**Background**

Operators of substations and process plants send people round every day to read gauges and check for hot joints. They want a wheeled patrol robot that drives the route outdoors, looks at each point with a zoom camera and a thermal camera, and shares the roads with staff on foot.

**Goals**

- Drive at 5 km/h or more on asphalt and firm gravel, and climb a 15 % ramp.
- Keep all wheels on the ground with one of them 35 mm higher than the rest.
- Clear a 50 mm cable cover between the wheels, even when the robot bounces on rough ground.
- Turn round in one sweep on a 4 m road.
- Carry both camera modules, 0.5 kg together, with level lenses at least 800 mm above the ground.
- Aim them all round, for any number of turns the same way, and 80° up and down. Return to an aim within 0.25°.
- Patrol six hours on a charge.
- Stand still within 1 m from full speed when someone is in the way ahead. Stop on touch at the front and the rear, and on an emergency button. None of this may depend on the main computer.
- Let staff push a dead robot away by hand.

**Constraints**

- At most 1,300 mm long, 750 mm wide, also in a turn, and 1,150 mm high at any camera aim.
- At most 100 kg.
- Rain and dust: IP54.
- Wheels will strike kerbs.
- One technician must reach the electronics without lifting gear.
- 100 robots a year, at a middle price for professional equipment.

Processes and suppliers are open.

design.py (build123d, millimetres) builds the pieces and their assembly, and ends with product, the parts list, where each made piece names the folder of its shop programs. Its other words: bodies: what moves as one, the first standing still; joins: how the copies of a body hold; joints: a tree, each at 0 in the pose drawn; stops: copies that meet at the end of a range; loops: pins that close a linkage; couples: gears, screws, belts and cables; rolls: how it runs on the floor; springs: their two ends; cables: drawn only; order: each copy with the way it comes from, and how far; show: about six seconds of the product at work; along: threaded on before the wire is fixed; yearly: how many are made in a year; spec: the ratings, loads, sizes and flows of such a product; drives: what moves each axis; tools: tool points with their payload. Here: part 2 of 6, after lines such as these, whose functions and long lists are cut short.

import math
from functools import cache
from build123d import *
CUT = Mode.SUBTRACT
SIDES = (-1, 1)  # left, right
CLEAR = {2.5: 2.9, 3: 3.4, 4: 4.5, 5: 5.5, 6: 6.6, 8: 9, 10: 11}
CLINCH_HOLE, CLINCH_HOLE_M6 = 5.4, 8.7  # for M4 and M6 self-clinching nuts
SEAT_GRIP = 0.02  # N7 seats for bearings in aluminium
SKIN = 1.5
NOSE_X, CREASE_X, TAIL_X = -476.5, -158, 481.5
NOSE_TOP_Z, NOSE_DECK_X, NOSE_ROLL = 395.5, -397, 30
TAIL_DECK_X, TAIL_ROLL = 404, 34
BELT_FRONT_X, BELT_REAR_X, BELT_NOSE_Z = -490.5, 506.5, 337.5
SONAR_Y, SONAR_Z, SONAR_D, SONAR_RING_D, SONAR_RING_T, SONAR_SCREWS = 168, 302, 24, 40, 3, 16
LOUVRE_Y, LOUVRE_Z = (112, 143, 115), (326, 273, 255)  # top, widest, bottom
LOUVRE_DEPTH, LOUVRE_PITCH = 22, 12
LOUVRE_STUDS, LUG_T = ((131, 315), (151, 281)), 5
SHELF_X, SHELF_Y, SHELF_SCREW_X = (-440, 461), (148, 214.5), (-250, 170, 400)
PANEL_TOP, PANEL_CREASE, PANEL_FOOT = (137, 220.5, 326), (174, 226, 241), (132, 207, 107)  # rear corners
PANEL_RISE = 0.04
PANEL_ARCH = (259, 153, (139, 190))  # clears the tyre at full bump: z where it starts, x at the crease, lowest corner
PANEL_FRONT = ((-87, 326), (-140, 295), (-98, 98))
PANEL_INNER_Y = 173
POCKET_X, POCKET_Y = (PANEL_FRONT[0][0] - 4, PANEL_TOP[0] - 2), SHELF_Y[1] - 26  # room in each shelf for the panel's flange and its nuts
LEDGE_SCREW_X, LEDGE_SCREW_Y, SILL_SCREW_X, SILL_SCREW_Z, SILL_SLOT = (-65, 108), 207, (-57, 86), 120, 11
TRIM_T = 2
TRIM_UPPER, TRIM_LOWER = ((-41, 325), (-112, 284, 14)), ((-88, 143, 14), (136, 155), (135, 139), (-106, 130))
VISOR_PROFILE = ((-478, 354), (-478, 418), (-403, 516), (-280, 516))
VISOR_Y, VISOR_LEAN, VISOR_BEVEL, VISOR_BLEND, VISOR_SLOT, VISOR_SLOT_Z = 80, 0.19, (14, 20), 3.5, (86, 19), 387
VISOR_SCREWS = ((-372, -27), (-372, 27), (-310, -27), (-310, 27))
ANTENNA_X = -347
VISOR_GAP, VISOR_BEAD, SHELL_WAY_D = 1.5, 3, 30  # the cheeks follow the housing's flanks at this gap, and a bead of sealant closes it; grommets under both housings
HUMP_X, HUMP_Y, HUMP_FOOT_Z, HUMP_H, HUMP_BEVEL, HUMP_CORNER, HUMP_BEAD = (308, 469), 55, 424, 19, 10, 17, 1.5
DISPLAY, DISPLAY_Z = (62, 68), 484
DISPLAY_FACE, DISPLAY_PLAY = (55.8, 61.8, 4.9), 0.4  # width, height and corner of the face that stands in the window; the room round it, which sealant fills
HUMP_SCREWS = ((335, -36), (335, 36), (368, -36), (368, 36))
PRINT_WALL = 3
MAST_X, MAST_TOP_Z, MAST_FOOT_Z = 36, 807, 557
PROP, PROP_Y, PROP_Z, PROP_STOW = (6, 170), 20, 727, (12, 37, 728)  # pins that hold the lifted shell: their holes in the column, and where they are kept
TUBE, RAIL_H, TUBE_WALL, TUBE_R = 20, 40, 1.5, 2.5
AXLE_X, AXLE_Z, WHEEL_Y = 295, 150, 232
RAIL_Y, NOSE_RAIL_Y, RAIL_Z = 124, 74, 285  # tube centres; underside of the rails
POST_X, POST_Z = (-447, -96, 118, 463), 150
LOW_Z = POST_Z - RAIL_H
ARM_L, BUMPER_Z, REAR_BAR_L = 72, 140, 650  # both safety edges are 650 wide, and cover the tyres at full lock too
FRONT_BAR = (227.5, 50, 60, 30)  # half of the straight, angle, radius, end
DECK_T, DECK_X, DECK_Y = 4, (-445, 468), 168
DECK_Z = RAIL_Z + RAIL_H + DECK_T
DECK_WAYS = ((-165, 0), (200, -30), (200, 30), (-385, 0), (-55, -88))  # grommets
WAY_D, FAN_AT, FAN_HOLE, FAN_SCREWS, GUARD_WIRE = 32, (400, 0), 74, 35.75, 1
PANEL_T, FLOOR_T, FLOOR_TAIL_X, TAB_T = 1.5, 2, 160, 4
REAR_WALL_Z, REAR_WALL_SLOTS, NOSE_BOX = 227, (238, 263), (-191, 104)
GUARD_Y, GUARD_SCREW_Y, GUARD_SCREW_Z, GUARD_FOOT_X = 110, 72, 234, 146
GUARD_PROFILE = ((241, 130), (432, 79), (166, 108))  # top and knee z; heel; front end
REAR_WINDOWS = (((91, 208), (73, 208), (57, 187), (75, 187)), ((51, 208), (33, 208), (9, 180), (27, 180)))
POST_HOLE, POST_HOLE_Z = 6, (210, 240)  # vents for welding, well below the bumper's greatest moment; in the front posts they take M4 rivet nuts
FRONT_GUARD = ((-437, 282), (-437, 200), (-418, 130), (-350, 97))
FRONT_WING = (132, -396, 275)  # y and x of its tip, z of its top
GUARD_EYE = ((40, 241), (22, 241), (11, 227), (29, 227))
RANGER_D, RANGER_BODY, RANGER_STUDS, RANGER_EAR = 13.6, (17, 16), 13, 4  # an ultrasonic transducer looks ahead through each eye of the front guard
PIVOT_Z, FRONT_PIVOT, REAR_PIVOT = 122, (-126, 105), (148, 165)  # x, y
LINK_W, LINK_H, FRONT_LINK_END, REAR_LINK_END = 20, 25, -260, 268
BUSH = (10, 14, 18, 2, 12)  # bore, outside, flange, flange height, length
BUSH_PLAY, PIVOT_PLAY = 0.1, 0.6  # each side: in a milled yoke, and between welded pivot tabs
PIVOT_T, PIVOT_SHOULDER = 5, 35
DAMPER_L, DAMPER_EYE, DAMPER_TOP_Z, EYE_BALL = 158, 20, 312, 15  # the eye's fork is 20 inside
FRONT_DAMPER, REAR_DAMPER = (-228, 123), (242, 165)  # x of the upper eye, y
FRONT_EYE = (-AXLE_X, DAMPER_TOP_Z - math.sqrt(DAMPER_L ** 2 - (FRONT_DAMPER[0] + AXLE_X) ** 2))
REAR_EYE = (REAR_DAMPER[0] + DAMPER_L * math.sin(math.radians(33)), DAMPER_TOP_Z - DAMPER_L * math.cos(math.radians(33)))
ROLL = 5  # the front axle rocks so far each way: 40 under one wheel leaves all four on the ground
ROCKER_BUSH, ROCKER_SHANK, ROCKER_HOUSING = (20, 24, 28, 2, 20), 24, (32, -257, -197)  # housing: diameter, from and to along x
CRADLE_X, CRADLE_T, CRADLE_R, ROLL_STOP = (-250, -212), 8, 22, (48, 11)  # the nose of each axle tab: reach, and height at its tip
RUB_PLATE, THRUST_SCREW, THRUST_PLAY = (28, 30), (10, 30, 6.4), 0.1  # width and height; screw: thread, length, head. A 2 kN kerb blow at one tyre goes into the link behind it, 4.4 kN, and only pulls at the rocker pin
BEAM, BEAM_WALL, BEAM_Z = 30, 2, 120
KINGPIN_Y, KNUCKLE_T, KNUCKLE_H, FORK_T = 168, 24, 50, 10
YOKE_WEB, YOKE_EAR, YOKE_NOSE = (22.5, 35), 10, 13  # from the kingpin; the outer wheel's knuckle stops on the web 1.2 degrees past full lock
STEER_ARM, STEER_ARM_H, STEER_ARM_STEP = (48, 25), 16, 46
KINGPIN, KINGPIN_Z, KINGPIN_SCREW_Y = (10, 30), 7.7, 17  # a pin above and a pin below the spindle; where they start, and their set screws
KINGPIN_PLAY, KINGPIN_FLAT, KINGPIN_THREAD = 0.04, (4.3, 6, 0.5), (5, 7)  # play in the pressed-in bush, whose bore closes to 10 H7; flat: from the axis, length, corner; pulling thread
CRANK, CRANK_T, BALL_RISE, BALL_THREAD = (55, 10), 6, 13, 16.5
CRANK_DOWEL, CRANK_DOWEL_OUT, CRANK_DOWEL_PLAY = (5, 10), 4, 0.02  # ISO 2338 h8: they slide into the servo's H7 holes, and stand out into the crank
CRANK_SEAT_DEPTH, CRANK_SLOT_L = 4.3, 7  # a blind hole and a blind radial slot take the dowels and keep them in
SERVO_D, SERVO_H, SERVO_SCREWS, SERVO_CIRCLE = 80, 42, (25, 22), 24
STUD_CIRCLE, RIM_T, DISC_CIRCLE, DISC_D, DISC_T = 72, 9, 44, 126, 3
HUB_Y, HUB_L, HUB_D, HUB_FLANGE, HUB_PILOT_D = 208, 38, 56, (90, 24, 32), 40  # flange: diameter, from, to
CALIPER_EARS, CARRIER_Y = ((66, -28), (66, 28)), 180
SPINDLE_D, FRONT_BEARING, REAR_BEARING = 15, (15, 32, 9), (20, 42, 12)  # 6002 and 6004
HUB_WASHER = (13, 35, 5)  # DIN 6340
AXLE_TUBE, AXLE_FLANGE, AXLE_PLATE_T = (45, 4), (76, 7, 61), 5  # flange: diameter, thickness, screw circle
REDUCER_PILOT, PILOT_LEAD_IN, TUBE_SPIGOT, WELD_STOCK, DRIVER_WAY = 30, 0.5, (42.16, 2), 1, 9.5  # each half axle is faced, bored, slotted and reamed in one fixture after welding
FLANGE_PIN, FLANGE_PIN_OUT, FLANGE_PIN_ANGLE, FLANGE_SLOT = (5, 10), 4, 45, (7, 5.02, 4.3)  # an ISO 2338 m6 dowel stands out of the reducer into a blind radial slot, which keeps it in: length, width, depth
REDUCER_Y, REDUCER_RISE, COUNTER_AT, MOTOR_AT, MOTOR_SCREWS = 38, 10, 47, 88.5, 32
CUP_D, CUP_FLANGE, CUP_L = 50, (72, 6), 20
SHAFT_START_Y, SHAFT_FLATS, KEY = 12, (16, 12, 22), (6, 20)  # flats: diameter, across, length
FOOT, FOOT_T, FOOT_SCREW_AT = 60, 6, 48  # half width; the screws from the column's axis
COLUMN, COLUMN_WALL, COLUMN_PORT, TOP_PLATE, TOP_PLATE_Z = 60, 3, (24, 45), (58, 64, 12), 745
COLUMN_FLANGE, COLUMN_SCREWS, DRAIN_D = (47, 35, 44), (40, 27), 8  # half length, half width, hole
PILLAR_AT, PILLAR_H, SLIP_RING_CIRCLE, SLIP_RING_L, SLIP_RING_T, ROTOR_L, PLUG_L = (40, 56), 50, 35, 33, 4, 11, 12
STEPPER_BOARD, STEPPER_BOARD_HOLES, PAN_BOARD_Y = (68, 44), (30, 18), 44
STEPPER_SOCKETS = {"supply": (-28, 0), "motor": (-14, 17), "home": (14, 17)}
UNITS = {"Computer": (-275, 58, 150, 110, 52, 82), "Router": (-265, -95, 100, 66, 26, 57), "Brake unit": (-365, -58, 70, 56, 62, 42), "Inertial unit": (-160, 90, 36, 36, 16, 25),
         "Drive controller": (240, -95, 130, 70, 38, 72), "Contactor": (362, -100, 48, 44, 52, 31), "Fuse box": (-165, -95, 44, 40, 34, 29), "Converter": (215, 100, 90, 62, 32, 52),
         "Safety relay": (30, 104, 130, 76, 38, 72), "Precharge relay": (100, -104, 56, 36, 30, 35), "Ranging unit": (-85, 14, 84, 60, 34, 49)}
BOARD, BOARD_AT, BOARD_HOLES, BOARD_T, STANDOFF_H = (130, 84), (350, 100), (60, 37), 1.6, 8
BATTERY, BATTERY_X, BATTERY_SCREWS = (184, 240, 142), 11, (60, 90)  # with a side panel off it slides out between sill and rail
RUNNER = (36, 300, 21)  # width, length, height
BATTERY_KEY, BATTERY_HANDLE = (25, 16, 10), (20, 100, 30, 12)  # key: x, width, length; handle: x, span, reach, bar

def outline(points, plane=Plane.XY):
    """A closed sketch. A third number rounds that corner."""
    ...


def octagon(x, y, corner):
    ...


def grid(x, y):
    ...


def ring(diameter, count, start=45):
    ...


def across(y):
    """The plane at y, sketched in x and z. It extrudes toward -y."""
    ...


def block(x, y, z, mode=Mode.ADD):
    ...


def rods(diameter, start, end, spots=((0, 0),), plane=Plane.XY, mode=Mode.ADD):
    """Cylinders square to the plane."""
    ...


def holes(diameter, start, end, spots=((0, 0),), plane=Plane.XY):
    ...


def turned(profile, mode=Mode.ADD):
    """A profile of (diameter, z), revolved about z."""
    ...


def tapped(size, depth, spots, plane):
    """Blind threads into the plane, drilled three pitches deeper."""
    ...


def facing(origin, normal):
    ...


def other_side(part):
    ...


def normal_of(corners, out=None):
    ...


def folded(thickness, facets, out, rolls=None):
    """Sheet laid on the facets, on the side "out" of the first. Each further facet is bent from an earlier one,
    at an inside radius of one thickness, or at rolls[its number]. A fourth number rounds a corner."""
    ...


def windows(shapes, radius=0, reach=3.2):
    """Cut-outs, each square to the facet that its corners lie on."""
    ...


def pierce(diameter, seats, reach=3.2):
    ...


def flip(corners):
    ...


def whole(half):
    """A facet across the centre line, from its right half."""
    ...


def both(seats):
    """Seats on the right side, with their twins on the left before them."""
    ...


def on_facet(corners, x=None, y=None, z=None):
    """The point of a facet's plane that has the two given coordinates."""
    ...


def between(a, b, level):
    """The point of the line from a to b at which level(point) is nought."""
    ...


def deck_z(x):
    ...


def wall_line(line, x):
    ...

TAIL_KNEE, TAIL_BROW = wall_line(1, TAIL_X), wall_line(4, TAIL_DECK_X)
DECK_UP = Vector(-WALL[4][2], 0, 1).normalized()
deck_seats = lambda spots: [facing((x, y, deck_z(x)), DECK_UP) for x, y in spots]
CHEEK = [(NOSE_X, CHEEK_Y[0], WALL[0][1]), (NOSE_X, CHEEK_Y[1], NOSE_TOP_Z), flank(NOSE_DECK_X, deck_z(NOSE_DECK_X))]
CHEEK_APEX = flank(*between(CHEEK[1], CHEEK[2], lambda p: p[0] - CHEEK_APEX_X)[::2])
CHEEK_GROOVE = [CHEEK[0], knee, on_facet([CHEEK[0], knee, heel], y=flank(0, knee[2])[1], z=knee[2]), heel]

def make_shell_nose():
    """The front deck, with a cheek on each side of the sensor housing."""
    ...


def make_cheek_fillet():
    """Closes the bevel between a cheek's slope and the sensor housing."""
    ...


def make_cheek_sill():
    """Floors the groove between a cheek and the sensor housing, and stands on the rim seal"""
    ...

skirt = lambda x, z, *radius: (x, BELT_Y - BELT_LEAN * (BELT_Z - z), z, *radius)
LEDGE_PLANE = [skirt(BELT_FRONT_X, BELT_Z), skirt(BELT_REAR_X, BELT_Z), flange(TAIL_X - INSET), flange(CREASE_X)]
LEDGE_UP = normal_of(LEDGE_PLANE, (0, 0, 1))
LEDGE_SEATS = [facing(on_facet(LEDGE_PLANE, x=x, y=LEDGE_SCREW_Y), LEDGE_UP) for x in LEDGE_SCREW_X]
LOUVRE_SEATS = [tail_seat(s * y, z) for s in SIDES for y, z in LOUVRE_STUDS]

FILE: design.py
def make_louvre():
    """Five slots that shed rain outward. Four lugs lie behind the belt's ears."""
    (top_y, wide_y, low_y), (top_z, wide_z, low_z), face = LOUVRE_Y, LOUVRE_Z, BELT_REAR_X + SKIN
    half_width = lambda z: top_y + (wide_y - top_y) * (top_z - z) / (top_z - wide_z) if z > wide_z else wide_y + (low_y - wide_y) * (wide_z - z) / (wide_z - low_z)
    with BuildPart() as piece:
        extrude(outline([(top_y, top_z), (wide_y, wide_z), (low_y, low_z), (-low_y, low_z), (-wide_y, wide_z), (-top_y, top_z)], Plane.YZ.offset(face)), -LOUVRE_DEPTH)
        extrude(outline([(face - 1, low_z), (face - LOUVRE_DEPTH, low_z + 12), (face - LOUVRE_DEPTH, low_z)], Plane.XZ), wide_y, both=True, mode=CUT)
        for k in range(5):
            z = top_z - 8 - k * LOUVRE_PITCH
            slot = [(face, z), (face, z - 7), (face - 9, z - 2), (face - LOUVRE_DEPTH, z - 2), (face - LOUVRE_DEPTH, z + 2), (face - 9, z + 2)]
            extrude(outline(slot, Plane.XZ), min(half_width(z), half_width(z - 7)) - 7, both=True, mode=CUT)
        for s in SIDES:
            for y, z in LOUVRE_STUDS:
                block((BELT_REAR_X - LUG_T, BELT_REAR_X), (s * (half_width(z + 6) - 2), s * (y + 6)), (z - 7, z + 6))
        pierce(CLEAR[3], LOUVRE_SEATS, LUG_T + 1)
    return piece.part


def make_sonar_ring():
    with BuildPart() as piece:
        turned([(SONAR_D + 0.2, 0), (SONAR_RING_D, 0), (SONAR_RING_D, SONAR_RING_T), (SONAR_D + 0.2, SONAR_RING_T)])
        holes(CLEAR[2.5], 0, SONAR_RING_T, ring(2 * SONAR_SCREWS, 2, 0))
    return piece.part


# ---------------------------------------------------------------- Side panels

PANEL_UPPER = [PANEL_TOP, (PANEL_TOP[0] - 100, *PANEL_TOP[1:]), PANEL_CREASE]
upper = lambda x, z, *radius: (*on_facet(PANEL_UPPER, x=x, z=z), *radius)
crease_level = lambda p: p[2] - PANEL_CREASE[2] - PANEL_RISE * (p[0] - PANEL_CREASE[0])
PANEL_KNEE = between(upper(*PANEL_FRONT[1]), upper(*PANEL_FRONT[2]), crease_level)
PANEL_LOWER = [PANEL_KNEE, PANEL_CREASE, PANEL_FOOT]
lower = lambda x, z, *radius: (*on_facet(PANEL_LOWER, x=x, z=z), *radius)
SILL_SEATS = [facing(lower(x, SILL_SCREW_Z), normal_of(PANEL_LOWER, (0, 1, 0))) for x in SILL_SCREW_X]
under_ledge = lambda p: (Vector(p[:3]) - Vector(LEDGE_PLANE[0])).dot(LEDGE_UP) + SKIN


@cache
def make_side_panel_right():
    """With its sill, louvred returns at both ends, and a flange that lies under the belt's ledge."""
    top_z = between(PANEL_TOP, PANEL_CREASE, under_ledge)[2]
    brow, toe = upper(*PANEL_FRONT[1]), lower(*PANEL_FRONT[2])
    top = [upper(PANEL_FRONT[0][0], top_z), upper(PANEL_TOP[0], top_z)]
    tuck = [upper(x, top_z) for x in (PANEL_FRONT[0][0] + 6, PANEL_TOP[0] - 12)]
    tuck += [tuple(Vector(p) + Vector(-1, 0, 0).cross(LEDGE_UP) * -24) for p in tuck[::-1]]
    inner = lambda p, y=PANEL_INNER_Y: (p[0], y, p[2])
    at_z = lambda a, b, z: between(a, b, lambda p: p[2] - z)
    front = [[brow, p := at_z(brow, PANEL_KNEE, PANEL_KNEE[2] + 1), inner(p), inner(brow)], [p := at_z(PANEL_KNEE, toe, PANEL_KNEE[2] - 1), toe, inner(toe), inner(p)]]
    clear = lambda p: inner(p, skirt(0, p[2])[1] + 3.5)
    heel, waist = at_z(top[1], PANEL_CREASE, PANEL_ARCH[0]), between(PANEL_KNEE, PANEL_CREASE, lambda p: p[0] - PANEL_ARCH[1])
    rear = [q := at_z(top[1], PANEL_CREASE, top_z - 14), heel, clear(heel), clear(q)]
    slat = lambda a, b, z, h, y0, y1: [inner(at_z(a, b, v), y) for v, y in ((z, y0), (z, y1), (z + h, y1), (z + h, y0))]
    slats = [slat(brow, toe, z, 2.5, 181, 215) for z in (*range(236, 290, 8), 204, 212, 220)] + [slat(brow, toe, 112, 84, 181, 200)]
    slats += [slat(top[1], PANEL_CREASE, z, 2.5, skirt(0, z)[1] + 9, 216) for z in range(264, 296, 7)]
    with BuildPart() as piece:
        folded(SKIN, [[*top, heel, waist, PANEL_KNEE, brow], [PANEL_KNEE, waist, lower(*PANEL_ARCH[2]), PANEL_FOOT, toe], tuck, *front, rear], (0, 1, 0))
        windows(slats)
        for seat in SILL_SEATS:
            with BuildSketch(seat):
                SlotOverall(SILL_SLOT, CLEAR[4], rotation=90)
            extrude(amount=3, both=True, mode=CUT)
        pierce(CLINCH_HOLE, [seat.offset(-SKIN) for seat in LEDGE_SEATS])
    return piece.part


def make_side_panel_left():
    return other_side(make_side_panel_right())


@cache
def make_trim_right():
    """The black band, laid on the outside of the side panel."""
    up, down = normal_of(PANEL_UPPER, (0, 1, 0)), normal_of(PANEL_LOWER, (0, 1, 0))
    lift = (up + down) * (SKIN + 0.05) / (1 + up.dot(down))
    knee = between(upper(*TRIM_UPPER[1][:2]), upper(*TRIM_LOWER[0][:2]), crease_level)
    facets = [[upper(PANEL_FRONT[0][0], TRIM_UPPER[0][1]), *[upper(*p) for p in TRIM_UPPER], knee, PANEL_KNEE, upper(*PANEL_FRONT[1])], [PANEL_KNEE, knee, *[lower(*p) for p in TRIM_LOWER]]]
    with BuildPart() as piece:
        folded(TRIM_T, [[(*(Vector(p[:3]) + lift), *p[3:]) for p in facet] for facet in facets], (0, 1, 0))
    return piece.part


def make_trim_left():
    return other_side(make_trim_right())


# ---------------------------------------------------------------- Black housings

@cache
def visor_body(inset):
    """The sensor housing's outside, or the room that lies inset inside it."""
    (x0, z0), (_, knee_z), (brow_x, z1), (x1, _) = VISOR_PROFILE
    side_y = lambda z: VISOR_Y - inset - VISOR_LEAN * (z - z0)
    def profile(back):
        slope = math.atan2(z1 - knee_z, brow_x - x0)
        knee, brow = back * math.tan(math.pi / 4 - slope / 2), back * math.tan(slope / 2)
        return [(x0 + back, z0 - abs(inset)), (x0 + back, knee_z - knee, 30 - back), (brow_x + brow, z1 - back, 30 - back), (x1 - back * 0.7 - inset * 0.3, z1 - back, 4), (x1 - back * 0.7 - inset * 0.3, z0 - abs(inset))]
    def section(back, narrower, s):
        plane = Plane((0, s * (side_y(z0) - narrower), z0), x_dir=(1, 0, 0), z_dir=(0, -1, -s * VISOR_LEAN))
        stretch = math.hypot(1, VISOR_LEAN)
        return outline([(p[0], (p[1] - z0) * stretch, *p[2:]) for p in profile(back)], plane).face().outer_wire()
    deep, narrow = VISOR_BEVEL[0] + inset * 0.6, VISOR_BEVEL[1] - 6 - inset * 0.5
    sections = [section(deep, 0, -1), section(inset, narrow, -1), section(inset, narrow, 1), section(deep, 0, 1)]
    body = Solid.make_loft(sections, ruled=True)
    bevel_edges = [edge for edge in body.edges() if edge.bounding_box().max.Z > z0 + 1 and any(wire.distance_to(edge @ 0.5) < 1e-4 for wire in sections)]
    return body if inset else body.fillet(VISOR_BLEND, bevel_edges)


def make_sensor_housing():
    """The front sensor housing: it stands on the front deck and hangs between the cheeks."""
    front, foot, top, step = VISOR_PROFILE[0][0], VISOR_PROFILE[0][1], VISOR_PROFILE[2][1], NOSE_DECK_X + 12
    seats = [seat.offset(SKIN) for seat in deck_seats(VISOR_SCREWS)]
    with BuildPart() as piece:
        add(visor_body(0))
        add(visor_body(PRINT_WALL), mode=CUT)
        for seat in seats:
            rods(11, 0, top - seat.origin.Z - 1, plane=seat)
        block((front + 1, front + 9), (-49, 49), (VISOR_SLOT_Z - 14, VISOR_SLOT_Z + 14))  # pad for the depth camera
        lid = [(x, deck_z(x) + SKIN / DECK_UP.Z) for x in (step, 0)]
        extrude(outline([*lid, (0, foot - 9), (front + 32, foot - 9), (front + 32, NOSE_TOP_Z - 5)], Plane.XZ), 100, both=True, mode=CUT)
        with BuildSketch(Plane.YZ.offset(front)):
            with Locations((0, VISOR_SLOT_Z)):
                SlotOverall(*VISOR_SLOT)
        extrude(amount=12, mode=CUT)
        for seat in seats:
            holes(5, 0, 9, plane=seat)  # for M4 heat-set inserts
        holes(12.2, top - 5, top, [(ANTENNA_X, 0)])
    return piece.part


def make_housing_seal():
    """One bead of sealant: up both cheeks, and round the sensor housing's foot on the deck"""
    foot, front = CHEEK[0][2], NOSE_X - SKIN
    edge = [p[::2] for p in (CHEEK_GROOVE[3], CHEEK_GROOVE[2], CHEEK_APEX, CHEEK[2], wall_line(4, CREASE_X))]
    beside = lambda out: [(x - out, z + out * (k > 0), *[NOSE_ROLL] * (k == 3)) for k, (x, z) in enumerate(edge)]
    outer = beside(SKIN + 2)
    with BuildPart() as piece:
        extrude(outline([(front, foot), *beside(0.3), *outer[:0:-1], (outer[0][0], foot + VISOR_BEAD), (front, foot + VISOR_BEAD)], Plane.XZ), -100, dir=(0, -1, 0))
        add(visor_body(-VISOR_BEAD), mode=Mode.INTERSECT)
        add([visor_body(0), make_shell_nose(), make_cheek_fillet(), Pos(0, 0, foot) * make_cheek_sill()], mode=CUT)
        mirror(about=Plane.XZ)
    return piece.part


def hump_body(inset):
    """The display housing's outside, or the room that lies inset inside it."""
    (x0, x1), bevel, foot = HUMP_X, HUMP_BEVEL, HUMP_FOOT_Z - 5
    def section(back, y):
        roof = lambda x: deck_z(x) + SKIN + HUMP_H - back
        points = [(x0 + back, foot), (x0 + back, roof(x0) - 9), (x0 + back + 10, roof(x0 + 10)), (x1 - back, roof(x1), 26 - back), (x1 - back, foot)]
        return outline(points, across(y)).face().outer_wire()
    with BuildPart() as chin:  # the bevel runs on round the lower corners
        with BuildSketch(Plane.YZ), Locations((0, HUMP_FOOT_Z + inset)):
            RectangleRounded(2 * (HUMP_Y - inset), HUMP_FOOT_Z, HUMP_CORNER - inset, align=(Align.CENTER, Align.MIN))
        extrude(amount=x1 - inset)
        chamfer(chin.edges().group_by(Axis.X)[-1], bevel)
    return chin.part & Solid.make_loft([section(inset + bevel * k, s * (HUMP_Y - inset - bevel * (1 - k))) for s, k in ((-1, 1), (-1, 0), (1, 0), (1, 1))], ruled=True)


def tail_profile(out):
    """The shell's deck and tail from the side, so far outside the sheet's inner face."""
    slope = normal_of(whole([TAIL_KNEE, TAIL_BROW]), (1, 0, 0))
    grown = (slope + DECK_UP) * out / (1 + slope.dot(DECK_UP))
    deck, brow, knee = [(p[0] + grown.X, p[2] + grown.Z) for p in (wall_line(4, 0), TAIL_BROW, TAIL_KNEE)]
    return outline([deck, (*brow, TAIL_ROLL + out), knee, (0, knee[1])], Plane.XZ)


def make_display_seal():
    """A bead of sealant round the display housing's foot"""
    with BuildPart() as piece:
        extrude(tail_profile(SKIN + HUMP_BEAD), 100, both=True)
        extrude(tail_profile(SKIN), 100, both=True, mode=CUT)
        add(hump_body(-HUMP_BEAD), mode=Mode.INTERSECT)
        add(hump_body(0), mode=CUT)
    return piece.part


def make_display_housing():
    """The rear housing with the status display. Its underside follows the shell."""
    (x0, x1), seats = HUMP_X, [seat.offset(SKIN) for seat in deck_seats(HUMP_SCREWS)]
    with BuildPart() as piece:
        add(hump_body(0))
        add(hump_body(PRINT_WALL), mode=CUT)
        for seat in seats:
            rods(14, 0, HUMP_H - 1, plane=seat)
        with BuildPart():  # crossed ribs tie each boss to the walls
            for x, y in HUMP_SCREWS[::3]:
                block((x - PRINT_WALL / 2, x + PRINT_WALL / 2), (-HUMP_Y, HUMP_Y), (HUMP_FOOT_Z, deck_z(x1) + HUMP_H))
                block((x0, HUMP_SCREWS[-1][0]), (y - PRINT_WALL / 2, y + PRINT_WALL / 2), (HUMP_FOOT_Z, deck_z(x1) + HUMP_H))
            add(hump_body(1), mode=Mode.INTERSECT)
        with BuildSketch(Plane.YZ.offset(x1 - 1)):
            with Locations((0, DISPLAY_Z)):
                RectangleRounded(DISPLAY[0] + 6, DISPLAY[1] + 6, 10)
        extrude(amount=-7)
        extrude(tail_profile(SKIN), 100, both=True, mode=CUT)
        with BuildSketch(Plane.YZ.offset(x1)):
            with Locations((0, DISPLAY_Z)):
                RectangleRounded(*DISPLAY, 8)
        extrude(amount=-3, taper=40, mode=CUT)
        with BuildSketch(Plane.YZ.offset(x1)):
            with Locations((0, DISPLAY_Z)):
                RectangleRounded(DISPLAY_FACE[0] + 2 * DISPLAY_PLAY, DISPLAY_FACE[1] + 2 * DISPLAY_PLAY, DISPLAY_FACE[2] + DISPLAY_PLAY)
        extrude(amount=-8, mode=CUT)
        for seat in seats:
            holes(5, 0, 9, plane=seat)  # for M4 heat-set inserts
    return piece.part


# ---------------------------------------------------------------- Chassis

def tube(width, height, length, wall=TUBE_WALL, radius=TUBE_R):
    with BuildPart() as piece:
        with BuildSketch():
            RectangleRounded(width, height, radius)
            RectangleRounded(width - 2 * wall, height - 2 * wall, radius - wall, mode=CUT)
        extrude(amount=length)
    return piece.part


def make_side_rail():
    return tube(TUBE, RAIL_H, POST_X[3] - POST_X[1] + TUBE)


def make_nose_rail():
    return tube(TUBE, RAIL_H, POST_X[1] - POST_X[0])


def make_cross_rail():
    return tube(TUBE, RAIL_H, 2 * RAIL_Y - TUBE)


def make_front_sleeper():
    return tube(TUBE, RAIL_H, 2 * RAIL_Y + TUBE)


def make_rear_sleeper():
    return tube(TUBE, RAIL_H, 2 * (REAR_PIVOT[1] + TUBE))


def make_post():
    with BuildPart() as piece:
        add(tube(TUBE, TUBE, RAIL_Z - POST_Z))
        holes(POST_HOLE, 0, TUBE, [(0, z - POST_Z) for z in POST_HOLE_Z], Plane.YZ)
    return piece.part


def make_bumper_arm():
    return tube(TUBE, TUBE, ARM_L)


def make_rear_bar():
    return tube(TUBE, TUBE, REAR_BAR_L)


def front_bar_path():
    half, angle, radius, end = FRONT_BAR
    knee, turn = half + radius * math.tan(math.radians(angle / 2)), math.radians(angle)
    leg = knee - half + end
    tip = (leg * math.sin(turn), knee + leg * math.cos(turn))
    with BuildLine() as path:
        FilletPolyline((tip[0], -tip[1]), (0, -knee), (0, knee), tip, radius=radius)
    return path.wire(), Plane((tip[0], -tip[1], 0), x_dir=(-math.cos(turn), -math.sin(turn), 0), z_dir=(-math.sin(turn), math.cos(turn), 0))


def make_front_bar():
    path, start = front_bar_path()
    with BuildPart() as piece:
        with BuildSketch(start):
            RectangleRounded(TUBE, TUBE, TUBE_R)
            RectangleRounded(TUBE - 2 * TUBE_WALL, TUBE - 2 * TUBE_WALL, TUBE_R - TUBE_WALL, mode=CUT)
        sweep(path=path)
    return piece.part


def unit_screws(name):
    x, y, *_, half = UNITS[name]
    return [(x - half, y), (x + half, y)]


shifted = lambda spots, x, y: [(x + u, y + v) for u, v in spots]
UNIT_SCREWS = [spot for name in UNITS for spot in unit_screws(name)]
SHELF_SCREWS = [(x, s * (SHELF_Y[0] + 10)) for s in SIDES for x in SHELF_SCREW_X]
FAN_SPOTS, BOARD_SPOTS = shifted(grid(FAN_SCREWS, FAN_SCREWS), *FAN_AT), shifted(grid(*BOARD_HOLES), *BOARD_AT)
FOOT_SCREWS = shifted(grid(FOOT_SCREW_AT, FOOT_SCREW_AT), MAST_X, 0)


def make_deck():
    """Roof of the wheel wells and floor of the electronics bay"""
    lobe_x, lobe_y = REAR_DAMPER[0], REAR_DAMPER[1] + 16
    half = [(DECK_X[0], DECK_Y - 40), (DECK_X[0] + 40, DECK_Y), (lobe_x - 35, DECK_Y), (lobe_x - 22, lobe_y), (lobe_x + 22, lobe_y), (lobe_x + 35, DECK_Y), (DECK_X[1], DECK_Y)]
    with BuildPart() as piece:
        extrude(outline(whole(half)), DECK_T)
        holes(WAY_D, 0, DECK_T, DECK_WAYS)
        holes(DRAIN_D, 0, DECK_T, [(MAST_X, 0)])
        with BuildSketch():  # the fan's outlet, too narrow for a finger
            for y in range(-30, 31, 10):
                with Locations((FAN_AT[0], FAN_AT[1] + y)):
                    SlotOverall(round(math.sqrt(FAN_HOLE ** 2 - 4 * y * y)), 7)
        extrude(amount=DECK_T, mode=CUT)
        holes(4, 0, DECK_T, [*UNIT_SCREWS, *SHELF_SCREWS, *FAN_SPOTS])
        holes(3, 0, DECK_T, BOARD_SPOTS)
        holes(CLINCH_HOLE_M6, 0, DECK_T, FOOT_SCREWS)
    return piece.part


def make_shelf():
    """Welded into each side of the belt and screwed to the deck"""
    (x0, x1), (y0, y1), (front, rear) = SHELF_X, SHELF_Y, POCKET_X
    with BuildPart() as piece:
        extrude(outline([(x0, y0), (x1, y0), (x1, y1), (rear, y1), (rear, POCKET_Y, 4), (front, POCKET_Y, 4), (front, y1), (x0, y1)]), SKIN)
        holes(CLEAR[4], 0, SKIN, SHELF_SCREWS[3:])
    return piece.part


def make_pocket_wall():
    """Welded round the shelf's notch and to the ledge above it: it shuts the bay off from the side pocket"""
    half, foot = (POCKET_X[1] - POCKET_X[0]) / 2, DECK_Z + SKIN
    top, tip = on_facet(LEDGE_PLANE, x=0, y=POCKET_Y)[2], on_facet(LEDGE_PLANE, x=0, z=foot + 0.8)[1]
    ends = [[(s * half, POCKET_Y, foot), (s * half, POCKET_Y, top), (s * half, tip, foot + 0.8), (s * half, tip, foot)] for s in SIDES]
    with BuildPart() as piece:
        folded(SKIN, [[*ends[0][:2], *ends[1][1::-1]], *ends], (0, -1, 0))
    return piece.part


GUARD_FEET = [(GUARD_FOOT_X, s * GUARD_SCREW_Y) for s in SIDES]


def make_floor():
    """Carries the battery; its two flanges take the sill screws"""
    x0, x1, inward = POST_X[1] + 4, POST_X[2] + 6, normal_of(PANEL_LOWER, (0, 1, 0)) * -FLOOR_T
    side = [tuple(Vector(p) + inward) for p in PANEL_LOWER]
    edge = lambda x, z: on_facet(side, x=x, z=z)
    lip = [edge(x0, LOW_Z), edge(x1, LOW_Z), edge(x1, LOW_Z + 19), edge(x0, LOW_Z + 19)]
    with BuildPart() as piece:
        folded(FLOOR_T, [whole([lip[0], lip[1], (x1, GUARD_Y, LOW_Z), (FLOOR_TAIL_X, GUARD_Y, LOW_Z)]), lip, flip(lip)], (0, 0, -1))
        pierce(CLINCH_HOLE, both(SILL_SEATS))
        holes(14, LOW_Z - FLOOR_T, LOW_Z, shifted(grid(*BATTERY_SCREWS), BATTERY_X, 0))  # they drain the bay and pass the battery's screws
        holes(CLINCH_HOLE, LOW_Z - FLOOR_T, LOW_Z, GUARD_FEET)
    return piece.part


def make_battery_runner():
    """Holds the battery above the floor's flanges"""
    x, y, high = RUNNER[0] / 2, RUNNER[1] / 2, RUNNER[2]
    legs = [[(s * x, -y, high), (s * x, y, high), (s * x, y, 0), (s * x, -y, 0)] for s in SIDES]
    with BuildPart() as piece:
        folded(FLOOR_T, [[(*p, high) for p in grid(x, y)], *legs], (0, 0, -1))
        holes(CLEAR[5] + 1, high - FLOOR_T, high, [(0, s * BATTERY_SCREWS[1]) for s in SIDES])
    return piece.part


def make_battery_stop():
    """Across the far end of the runners: its horns centre the battery over the screws, and its key lets it in one way round only"""
    x, y, (key_x, key_w, key_l) = BATTERY[0] / 2, BATTERY[1] / 2, BATTERY_KEY
    key = [(key_x + key_w / 2, y), (key_x + key_w / 2 - 5, y - key_l), (key_x - key_w / 2 + 5, y - key_l), (key_x - key_w / 2, y)]
    horn = [(x + 4, y + 20, 4), (x + 4, y - 7), (x + 2.5, y - 7), (x - 4.5, y)]
    with BuildPart() as piece:
        extrude(outline([*horn, *key, *[(-p[0], *p[1:]) for p in horn[::-1]]]), TAB_T, dir=(0, 0, 1))
    return piece.part


def make_side_wall():
    x0, x1, top = POST_X[2] - TUBE / 2 + 3, POST_X[3] + TUBE / 2 - 3, RAIL_Z + 10
    with BuildPart() as piece:
        extrude(outline([(x0, POST_Z + 1), (POST_X[2] + 60, POST_Z + 1), (POST_X[2] + 90, REAR_WALL_Z, 10), (x1, REAR_WALL_Z), (x1, top), (x0, top)]), PANEL_T)
    return piece.part


def make_bay_wall():
    with BuildPart() as piece:
        block((-RAIL_Y - 4, RAIL_Y + 4), (POST_Z - 8, RAIL_Z - 1), (0, PANEL_T))
    return piece.part


def make_rear_wall():
    with BuildPart() as piece:
        extrude(outline([(-RAIL_Y - 7, REAR_WALL_Z, 4), (RAIL_Y + 7, REAR_WALL_Z, 4), (RAIL_Y + 7, RAIL_Z + 10), (-RAIL_Y - 7, RAIL_Z + 10)]), FLOOR_T)
        holes(CLINCH_HOLE, 0, FLOOR_T, [(s * GUARD_SCREW_Y, GUARD_SCREW_Z) for s in SIDES])
        with BuildSketch():
            with Locations(*[(s * RAIL_Y, z) for s in SIDES for z in REAR_WALL_SLOTS]):
                SlotOverall(8, 4.5, rotation=90)
            with Locations((0, RAIL_Z - 10)):  # lets the fan's air out to the louvre
                SlotOverall(180, 12)
        extrude(amount=FLOOR_T, mode=CUT)
    return piece.part


def make_nose_box():
    """Shields the front axle's cables."""
    (x0, y), x1, z0, z1 = NOSE_BOX, POST_X[1] - TUBE / 2 - PANEL_T, POST_Z + 2, RAIL_Z
    side = [(x0, y, z0), (x1, y, z0), (x1, y, z1), (x0, y, z1)]
    with BuildPart() as piece:
        folded(PANEL_T, [whole([side[0], side[3]]), side, flip(side)], (-1, 0, 0))
        windows([[(x0, u, z) for u, z in shifted(grid(60, 22), 0, 240)]], 10)  # way for the axle's cables
    return piece.part


FRONT_GUARD_SCREWS = [(s * NOSE_RAIL_Y, z) for s in SIDES for z in POST_HOLE_Z]
RANGER_Y, RANGER_Z = (sum(values) / len(GUARD_EYE) for values in zip(*GUARD_EYE))
RANGER_SPOTS = [(s * RANGER_Y, RANGER_Z + k * RANGER_STUDS) for s in SIDES for k in (-1, 1)]


def make_front_guard():
    (top, knee, shin, toe), y, (wing_y, wing_x, wing_z) = FRONT_GUARD, NOSE_RAIL_Y + TUBE / 2, FRONT_WING
    point = lambda p, y: (p[0] + FLOOR_T, y, p[1])
    face, slope = whole([point(top, y), point(knee, y)]), whole([point(knee, y), point(shin, y)])
    skid = whole([point(shin, y), point(toe, y - 12)])
    tip = point((wing_x, knee[1]), wing_y)
    wing = [slope[0], slope[1], on_facet([slope[0], slope[1], tip], y=wing_y - 10, z=shin[1]), tip]
    peak = [(slope[0][0] + 3, on_facet(wing, x=slope[0][0] + 3, z=knee[1])[1], knee[1]), tip]
    peak.append((*peak[0][:2], wing_z))
    on = lambda facet, shape: [on_facet(facet, y=u, z=z) for u, z in shape]
    eyes = [on(face, GUARD_EYE)]
    gills = [on(wing, shifted(grid(4.1, 22), y + 10 + 11.2 * k, 167)) for k in range(3)]
    with BuildPart() as piece:
        folded(FLOOR_T, [slope, face, skid, wing, flip(wing), peak, flip(peak)], (-1, 0, 0))
        holes(CLEAR[4] + 0.5, top[0], top[0] + FLOOR_T, FRONT_GUARD_SCREWS, Plane.YZ)
        holes(3, top[0], top[0] + FLOOR_T, RANGER_SPOTS, Plane.YZ)
        windows([*eyes, *map(flip, eyes)], 1)
        windows([*gills, *map(flip, gills), *[on(slope, shifted(grid(42, 5), 0, z)) for z in (175, 153)]], 4)
        windows([on(skid, shifted(grid(7, 9), 23 * k, 113)) for k in range(-2, 3)], 4)
    return piece.part


GUARD_X = POST_X[3] + TUBE / 2 + FLOOR_T

def make_rear_guard():
    (top, knee), heel, end = GUARD_PROFILE
    strip = lambda a, b: whole([(a[0], GUARD_Y, a[1]), (b[0], GUARD_Y, b[1])])
    face, slope, skid = whole([(GUARD_X, GUARD_Y, top, 5), (GUARD_X, GUARD_Y, knee)]), strip((GUARD_X, knee), heel), strip(heel, end)
    on = lambda facet, shape: [on_facet(facet, y=y, z=z) for y, z in shape]
    shapes = [on(face, shape) for shape in REAR_WINDOWS] + [on(slope, ((62, 118), (42, 118), (20, 92), (40, 92))), on(slope, ((96, 118), (76, 118), (54, 92), (74, 92)))]
    middle = [on(face, ((-12, 208), (12, 208), (0, 189))), on(slope, ((-12, 92), (12, 92), (0, 112))), on(face, ((0, 160), (58, 160), (74, 173), (92, 173), (64, 147), (0, 147)))]
    with BuildPart() as piece:
        folded(FLOOR_T, [skid, slope, face, strip(end, (GUARD_FOOT_X - 12, end[1]))], (0, 0, -1))
        windows([*shapes, *map(flip, shapes), *middle], 3)
        windows([on(face, shifted(grid(27, 15), -62, 157))], 8)
        windows([[on_facet(skid, x=u, y=y) for u, y in shifted(grid(48, 7), x, 28.5 * k)] for x in (250, 362) for k in range(-3, 4)], 6)
        holes(CLEAR[4], GUARD_X, GUARD_X + FLOOR_T, [(s * GUARD_SCREW_Y, GUARD_SCREW_Z) for s in SIDES], Plane.YZ)
        holes(CLEAR[4], end[1] - FLOOR_T, end[1], GUARD_FEET)
    return piece.part


def tab(hole, radius, reach, foot, thickness=TAB_T):
    """A lug round a hole at the origin; its foot, from foot[0] to foot[1] along x, lies at y = reach."""
    with BuildPart() as piece:
        with BuildSketch():
            Circle(radius)
            Polygon((radius, 0), (foot[1], reach), (foot[0], reach), (-radius, 0), align=None)
            Circle(hole / 2, mode=CUT)
        extrude(amount=thickness)
    return piece.part


def make_pivot_tab():
    return tab(BUSH[0], 12, POST_X[1] - TUBE / 2 - FRONT_PIVOT[0], (-12, 12), PIVOT_T)


def make_damper_tab():
    return tab(8.4, 10, RAIL_Z + RAIL_H - DAMPER_TOP_Z, (-10, 10))


def make_axle_tab():
    """Takes the damper's lower eye. Its nose reaches back over the link, and meets it where the axle's rocking ends."""
    (reach, high), turn = ROLL_STOP, math.radians(ROLL)
    foot = BEAM_Z + BEAM / 2 - FRONT_EYE[1]
    nose = BEAM_Z + (PIVOT_Z + LINK_H / 2 - BEAM_Z + (FRONT_DAMPER[1] - DAMPER_EYE / 2) * math.sin(turn)) / math.cos(turn) - FRONT_EYE[1]
    with BuildPart() as piece:
        extrude(outline([(-12, foot), (12, foot), (12, nose, 3), (reach, nose), (reach, nose + high, 3), (7, 10, 8), (-12, 10, 10)]), TAB_T)
        holes(8.4, 0, TAB_T)
    return piece.part


# ---------------------------------------------------------------- Axles

def link(length):
    with BuildPart() as piece:
        block((-LINK_W / 2, LINK_W / 2), (-LINK_H / 2, LINK_H / 2), (-LINK_H / 2, length))
        holes(BUSH[1], -LINK_W / 2, LINK_W / 2, plane=Plane.YZ)
    return piece.part


FRONT_LINK_L, THRUST_DEPTH = FRONT_PIVOT[0] - FRONT_LINK_END, 25


def make_front_link():
    """Its end takes the brass thrust screw that backs the rocking axle."""
    with BuildPart() as piece:
        add(link(FRONT_LINK_L))
        tapped(THRUST_SCREW[0], THRUST_DEPTH, [(0, 0)], Plane.XY.offset(FRONT_LINK_L))
    return piece.part


def make_rub_plate():
    """On the back of the axle beam; it slides on a thrust screw's greased head."""
    with BuildPart() as piece:
        with BuildSketch():
            RectangleRounded(*RUB_PLATE, 3)
        extrude(amount=TAB_T)
    return piece.part


def make_rear_link():
    return link(REAR_LINK_END - REAR_PIVOT[0])


BEAM_L = 2 * (KINGPIN_Y - YOKE_WEB[1])


def make_axle_beam():
    with BuildPart() as piece:
        add(tube(BEAM, BEAM, BEAM_L, BEAM_WALL, 3))
        holes(ROCKER_SHANK, -BEAM, BEAM, [(0, BEAM_L / 2)], Plane.YZ)
    return piece.part


def make_cradle_plate():
    """Two of them join the front links and carry the rocker housing between them."""
    y, rise = FRONT_PIVOT[1] - LINK_W / 2, PIVOT_Z - BEAM_Z
    right = [(14, -CRADLE_R, 20), (y, rise - 9), (y, rise + 9), (14, CRADLE_R, 20)]
    with BuildPart() as piece:
        extrude(outline([*right, *[(-p[0], *p[1:]) for p in right[::-1]]]), CRADLE_T)
        holes(ROCKER_HOUSING[0] + 0.3, 0, CRADLE_T)
    return piece.part


def make_servo_plate():
    with BuildPart() as piece:
        with BuildSketch():
            RectangleRounded(2 * SERVO_SCREWS[0] + 18, 2 * SERVO_SCREWS[1] + 18, 8)
        extrude(amount=TAB_T)
        holes(CLEAR[5], 0, TAB_T, grid(*SERVO_SCREWS))
    return piece.part


YOKE_GAP = KNUCKLE_H / 2 + BUSH[3] + BUSH_PLAY
YOKE_FOOT = BEAM_Z - BEAM / 2 - AXLE_Z - 3


def make_yoke():
    """Holds a knuckle between two bushed ears. z is outboard, y is up."""
    top = YOKE_GAP + YOKE_EAR
    with BuildPart() as piece:
        block((-BEAM / 2 - 3, BEAM / 2 + 3), (YOKE_FOOT, top), (-YOKE_WEB[1], -YOKE_WEB[0]))
        for s in SIDES:
            block((-YOKE_NOSE, YOKE_NOSE), (s * YOKE_GAP, s * top), (-YOKE_WEB[0], YOKE_NOSE))
        holes(BUSH[1], -top, top, plane=Plane.XZ)
        holes(8, -YOKE_WEB[1], -YOKE_WEB[0], [(0, FRONT_EYE[1] - AXLE_Z)])
    return piece.part


KNUCKLE_OUTLINE = whole([(-STEER_ARM[0] - 10, STEER_ARM_H / 2), (-18, STEER_ARM_H / 2, 6.5), (-12, KNUCKLE_H / 2), (34, KNUCKLE_H / 2, 8), (58, 37, 8), (75, 37, 8), (75, 19)])


def make_knuckle():
    """Steering arm in front, caliper fork behind. z is outboard, on the wheel's axis."""
    half, tip = KNUCKLE_T / 2, STEER_ARM[1] + 9
    with BuildPart() as piece:
        extrude(outline(KNUCKLE_OUTLINE, Plane.XY.offset(-half)), half + tip)
        block((-STEER_ARM_STEP + 8, 90), (-40, 40), (half, tip), CUT)
        block((-90, -STEER_ARM_STEP), (-40, 40), (-half, 0), CUT)
        block((20, 90), (-40, 40), (-half, half - FORK_T), CUT)
        holes(SPINDLE_D, -half, half)
        holes(22, -half, 4 - half)
        holes(5, 0, half, CALIPER_EARS)
        holes(8, -STEER_ARM_H / 2, STEER_ARM_H / 2, [(-STEER_ARM[0], STEER_ARM[1])], Plane.XZ)
        holes(KINGPIN[0], -KNUCKLE_H / 2, KNUCKLE_H / 2, plane=Plane.XZ)  # reamed in one pass for both kingpins
        holes(5, 0, half, [(0, s * KINGPIN_SCREW_Y) for s in SIDES])
    return piece.part


def kingpin_profile(stock=0):
    d, length = KINGPIN[0] - KINGPIN_PLAY, KINGPIN[1]
    return [(0, 0), (d - 1, 0), (d + 2 * stock, 0.5 + stock), (d + 2 * stock, length - 0.5 - stock), (d - 1, length), (0, length)]


def make_kingpin(stock=0):
    """It slides in by hand, and the set screw holds it on its flat. stock: what is left on it for grinding."""
    (flat, length, corner), seat = KINGPIN_FLAT, KINGPIN_SCREW_Y - KINGPIN_Z
    with BuildPart() as piece:
        turned(kingpin_profile(stock))
        with BuildSketch(Plane.XZ), Locations((flat, seat)):
            RectangleRounded(KINGPIN[0], length, corner, align=(Align.MIN, Align.CENTER))
        extrude(amount=KINGPIN[0], both=True, mode=CUT)
        tapped(*KINGPIN_THREAD, [(0, 0)], Plane.XY.offset(KINGPIN[1]))
    return piece.part


SPINDLE_START_Y, NUT_Y = KINGPIN_Y - KNUCKLE_T / 2, HUB_Y + HUB_L
end_thread = lambda d, z, length: [(d - 2.6, z), (d - 2.6, z + 3), (d, z + 4.3), (d, z + length - 1.2), (d - 2.4, z + length)]  # with its relief and lead-in
SPINDLE = [(0, 0), (20.6, 0), (21.6, 0.5), (21.6, 4), (SPINDLE_D + 0.05, 4), (SPINDLE_D + 0.05, KNUCKLE_T - 1), (SPINDLE_D, KNUCKLE_T),
           (SPINDLE_D, (z := NUT_Y - SPINDLE_START_Y - 1) - 0.5), (SPINDLE_D - 1, z), *end_thread(12, z, 22), (0, z + 22)]


def revolved(profile):
    with BuildPart() as piece:
        turned(profile)
    return piece.part


def make_spindle():
    return revolved(SPINDLE)


sleeve = lambda bore, outside, length: [(bore, 0), (outside - 0.6, 0), (outside, 0.3), (outside, length - 0.3), (outside - 0.6, length), (bore, length)]
KNUCKLE_SPACER, HUB_SPACER = sleeve(SPINDLE_D + 0.2, 20, HUB_Y - CARRIER_Y), sleeve(SPINDLE_D + 0.2, 20, HUB_L - 2 * FRONT_BEARING[2])
SEAL_SLEEVE = sleeve(REAR_BEARING[0] + 0.1, 25, HUB_Y - CARRIER_Y - 2 - REAR_BEARING[2])


NUT_SPACER = sleeve(12.5, 20, HUB_WASHER[2])
ROCKER_L = ROCKER_HOUSING[2] - ROCKER_HOUSING[1]
ROCKER_SLEEVE = sleeve(ROCKER_BUSH[1], ROCKER_HOUSING[0], ROCKER_L)
ROCKER_START_X, ROCKER_NUT_X = -AXLE_X - BEAM / 2 - 4, ROCKER_HOUSING[2] + ROCKER_BUSH[3] + BUSH_PLAY
seat, z, top = ROCKER_BUSH[0] - 0.03, ROCKER_HOUSING[1] - ROCKER_BUSH[3] - BUSH_PLAY - ROCKER_START_X, ROCKER_NUT_X - ROCKER_START_X
ROCKER_PIN = [(0, 0), (ROCKER_SHANK - 1.1, 0), (ROCKER_SHANK - 0.1, 0.5), (ROCKER_SHANK - 0.1, z), (seat + 1, z), (seat, z + 0.5), (seat, top - 0.5), (seat - 1, top), *end_thread(12, top, 22), (0, top + 22)]


def make_rocker_pin():
    """Welded through the middle of the front axle, which rocks on it."""
    return revolved(ROCKER_PIN)


def make_rocker_housing():
    return revolved(ROCKER_SLEEVE)


def make_nut_spacer():
    """Gives the front hub's nut a full seat on the inner ring, and sets it beyond the thread's relief."""
    return revolved(NUT_SPACER)


def make_knuckle_spacer():
    return revolved(KNUCKLE_SPACER)


def make_hub_spacer():
    return revolved(HUB_SPACER)


def make_seal_sleeve():
    return revolved(SEAL_SLEEVE)


HUB_OUTSIDE = [(HUB_D - 1, 0), (HUB_D, 0.5), (HUB_D, HUB_FLANGE[1]), (HUB_FLANGE[0], HUB_FLANGE[1]), (HUB_FLANGE[0], HUB_FLANGE[2]), (HUB_PILOT_D, HUB_FLANGE[2]), (HUB_PILOT_D, HUB_L - 0.8), (HUB_PILOT_D - 1.6, HUB_L)]
seat = FRONT_BEARING[1] - SEAT_GRIP
FRONT_HUB_BORE = [(seat + 1, HUB_L), (seat, HUB_L - 0.5), (seat, HUB_L - FRONT_BEARING[2]), (seat - 4, HUB_L - FRONT_BEARING[2]), (seat - 4, FRONT_BEARING[2]), (seat, FRONT_BEARING[2]), (seat, 0.5), (seat + 1, 0)]
seat = REAR_BEARING[0]
REAR_HUB_BORE = [(seat + 1, HUB_L), (seat, HUB_L - 0.5), (seat, 0.5), (seat + 1, 0)]
KEYWAY_TO = REAR_BEARING[0] / 2 + 2.8  # DIN 6885, key 6 x 6


def hub(bore):
    turned([*HUB_OUTSIDE, *bore])
    holes(8, *HUB_FLANGE[1:], ring(STUD_CIRCLE, 4))
    tapped(5, 10, ring(DISC_CIRCLE, 4), Plane.XY.rotated((180, 0, 0)))


def make_front_hub():
    with BuildPart() as piece:
        hub(FRONT_HUB_BORE)
    return piece.part


def make_rear_hub():
    with BuildPart() as piece:
        hub(REAR_HUB_BORE)
        block((0, KEYWAY_TO), (-KEY[0] / 2, KEY[0] / 2), (0, HUB_L), CUT)
    return piece.part


def make_brake_disc(stock=0):
    """stock: what is left on each face for grinding."""
    faces = (-stock, DISC_T + stock)
    with BuildPart() as piece:
        rods(DISC_D, *faces)
        holes(FRONT_BEARING[1] - 2, *faces)
        holes(CLEAR[5], *faces, ring(DISC_CIRCLE, 4))
        holes(6, *faces, ring(DISC_D - 20, 12, 0))
        holes(14, *faces, ring(STUD_CIRCLE, 8))  # every other one lets a key through to a wheel stud
    return piece.part


CRANK_DOWELS, CRANK_SEAT_D = ring(SERVO_CIRCLE, 2, 90), CRANK_DOWEL[0] + CRANK_DOWEL_PLAY


def make_crank():
    """One dowel places it; the other drives by the slot's flanks, so their distance is free."""
    with BuildPart() as piece:
        extrude(outline(whole([(21, 21, 14), (-CRANK[0] - 11, CRANK[1] + 11, 9)])), CRANK_T)
        holes(CLEAR[4], 0, CRANK_T, ring(SERVO_CIRCLE, 4))
        holes(CRANK_SEAT_D, 0, CRANK_SEAT_DEPTH, CRANK_DOWELS[:1])
        with BuildSketch(), Locations(CRANK_DOWELS[1]):
            SlotOverall(CRANK_SLOT_L, CRANK_SEAT_D, rotation=90)
        extrude(amount=CRANK_SEAT_DEPTH, mode=CUT)
        holes(10.2, 0, CRANK_T)
        holes(8.4, 0, CRANK_T, [(-CRANK[0], s * CRANK[1]) for s in SIDES])
    return piece.part


AXLE_TUBE_L = CARRIER_Y - REDUCER_Y - AXLE_FLANGE[1]


def make_axle_tube():
    """Its spigot centres the bearing cup and stops the bearing's outer ring."""
    with BuildPart() as piece:
        rods(AXLE_TUBE[0], 0, AXLE_TUBE_L)
        rods(TUBE_SPIGOT[0], AXLE_TUBE_L, AXLE_TUBE_L + TUBE_SPIGOT[1])
        holes(AXLE_TUBE[0] - 2 * AXLE_TUBE[1], 0, CARRIER_Y)
    return piece.part


FLANGE_SCREWS, CUP_SCREWS, FLANGE_DOWEL = ring(AXLE_FLANGE[2], 4, 0), ring(AXLE_FLANGE[2], 4), ring(AXLE_FLANGE[2], 1, FLANGE_PIN_ANGLE)


def make_axle_flange(stock=0):
    """The pilot centres it, and the dowel clocks it by the slot's flanks, so their distance is free.
    stock: what is left on its face until it is welded; the pilot and the slot are then cut too."""
    faces = (-stock, AXLE_FLANGE[1])
    with BuildPart() as piece:
        rods(AXLE_FLANGE[0], *faces)
        holes(REDUCER_PILOT + 0.03 - 0.8 * stock, *faces)
        holes(CLEAR[5], *faces, FLANGE_SCREWS)
        if not stock:
            chamfer(piece.edges().group_by(Axis.Z)[0].sort_by(SortBy.LENGTH)[-2], PILOT_LEAD_IN)
            with BuildSketch(), PolarLocations(AXLE_FLANGE[2] / 2, 1, FLANGE_PIN_ANGLE):
                SlotOverall(*FLANGE_SLOT[:2])
            extrude(amount=FLANGE_SLOT[2], mode=CUT)
    return piece.part


AXLE_EYE = (REAR_EYE[0] - AXLE_X, REAR_EYE[1] - AXLE_Z)


def rear_plate(thickness):
    """A pair on each side joins link, axle tube and damper. Four holes pass the flange's screws and their driver."""
    low = PIVOT_Z - AXLE_Z - LINK_H / 2 + 4
    extrude(outline([(-75, low, 4), (-24, low, 10), (0, low - 5, 20), (24, low - 1, 10), (75, low - 1, 8), (75, 37, 8), (33, 45, 14), (-34, 41, 14), (-46, low + 17, 10), (-75, low + 17, 4)]), thickness)
    holes(AXLE_TUBE[0] + 0.3, 0, thickness)
    holes(8.4, 0, thickness, [AXLE_EYE])
    holes(DRIVER_WAY, 0, thickness, FLANGE_SCREWS)


def make_axle_plate():
    with BuildPart() as piece:
        rear_plate(AXLE_PLATE_T)
    return piece.part


def make_carrier_plate(stock=0):
    """The outer plate, with bearing cup and caliper on one face. stock: what is left on it until it is welded."""
    with BuildPart() as piece:
        rear_plate(AXLE_PLATE_T + stock)
        if not stock:
            holes(5, 0, AXLE_PLATE_T, [*CALIPER_EARS, *CUP_SCREWS])
    return piece.part


seat = REAR_BEARING[1]
BEARING_CUP = [(CUP_FLANGE[0], 0), (CUP_FLANGE[0], CUP_FLANGE[1]), (CUP_D, CUP_FLANGE[1]), (CUP_D, CUP_L - 0.5), (CUP_D - 1, CUP_L),
               (35, CUP_L), (35, 2 + REAR_BEARING[2]), (seat, 2 + REAR_BEARING[2]), (seat, 2.2), (seat + 0.2, 2), (seat + 0.2, 0.5), (seat + 1.2, 0)]


def make_bearing_cup():
    with BuildPart() as piece:
        turned(BEARING_CUP)
        holes(CLEAR[5], 0, CUP_FLANGE[1], CUP_SCREWS)
    return piece.part


seat, z = REAR_BEARING[0], CARRIER_Y + 2 - SHAFT_START_Y
HALF_SHAFT = [(0, 0), (SHAFT_FLATS[0] - 2, 0), (SHAFT_FLATS[0], 1), (SHAFT_FLATS[0], SHAFT_FLATS[2] + 8), (seat, SHAFT_FLATS[2] + 10), (seat, z - 7), (25, z - 4.5), (25, z), (seat, z),
              (seat, (z := NUT_Y - SHAFT_START_Y - 1) - 0.8), (seat - 1.6, z), *end_thread(12, z, 22), (0, z + 22)]
KEY_Z = HUB_Y + HUB_L / 2 - SHAFT_START_Y


def make_half_shaft():
    with BuildPart() as piece:
        turned(HALF_SHAFT)
        for s in SIDES:
            block((s * SHAFT_FLATS[1] / 2, s * 12), (-12, 12), (0, SHAFT_FLATS[2]), CUT)
        with BuildSketch(Plane.YZ.offset(REAR_BEARING[0] / 2 - 3.5)):
            with Locations((0, KEY_Z)):
                SlotOverall(KEY[1], KEY[0], rotation=90)
        extrude(amount=4, mode=CUT)
    return piece.part


# ---------------------------------------------------------------- Mast column and pan drive

def make_mast_foot():
    with BuildPart() as piece:
        extrude(outline([(*p, 10) for p in grid(FOOT, FOOT)]), FOOT_T)
        holes(CLEAR[6], 0, FOOT_T, grid(FOOT_SCREW_AT, FOOT_SCREW_AT))
        holes(DRAIN_D, 0, FOOT_T)
    return piece.part


COLUMN_L = TOP_PLATE_Z - DECK_Z - 2 * FOOT_T
PROP_HOLES = [(s * PROP_Y, PROP_Z - DECK_Z - FOOT_T) for s in SIDES]


def make_column():
    with BuildPart() as piece:
        add(tube(COLUMN, COLUMN, COLUMN_L, COLUMN_WALL, 4))
        holes(COLUMN_PORT[0], 0, -COLUMN, [(0, COLUMN_PORT[1])], Plane.XZ)
        holes(CLEAR[PROP[0]], -COLUMN, COLUMN, PROP_HOLES, Plane.YZ)
    return piece.part


def make_column_flange():
    """Four screws hold the whole pan and tilt unit on it, slip ring and all."""
    with BuildPart() as piece:
        extrude(outline([(*p, 6) for p in grid(*COLUMN_FLANGE[:2])]), FOOT_T)
        holes(COLUMN_FLANGE[2], 0, FOOT_T)
        holes(CLEAR[4], 0, FOOT_T, grid(*COLUMN_SCREWS))
    return piece.part


PAN_CABLE_WAY, MAST_WAY_D = (STEPPER_SOCKETS["supply"][0], PAN_BOARD_Y), 14


def make_top_plate():
    with BuildPart() as piece:
        extrude(outline(octagon(*TOP_PLATE)), FOOT_T)
        holes(22.4, 0, FOOT_T)
        holes(CLEAR[3], 0, FOOT_T, ring(SLIP_RING_CIRCLE, 3, 90))
        holes(CLEAR[4], 0, FOOT_T, grid(*PILLAR_AT))
        holes(4, 0, FOOT_T, grid(*COLUMN_SCREWS))
        holes(MAST_WAY_D, 0, FOOT_T, [PAN_CABLE_WAY])
    return piece.part
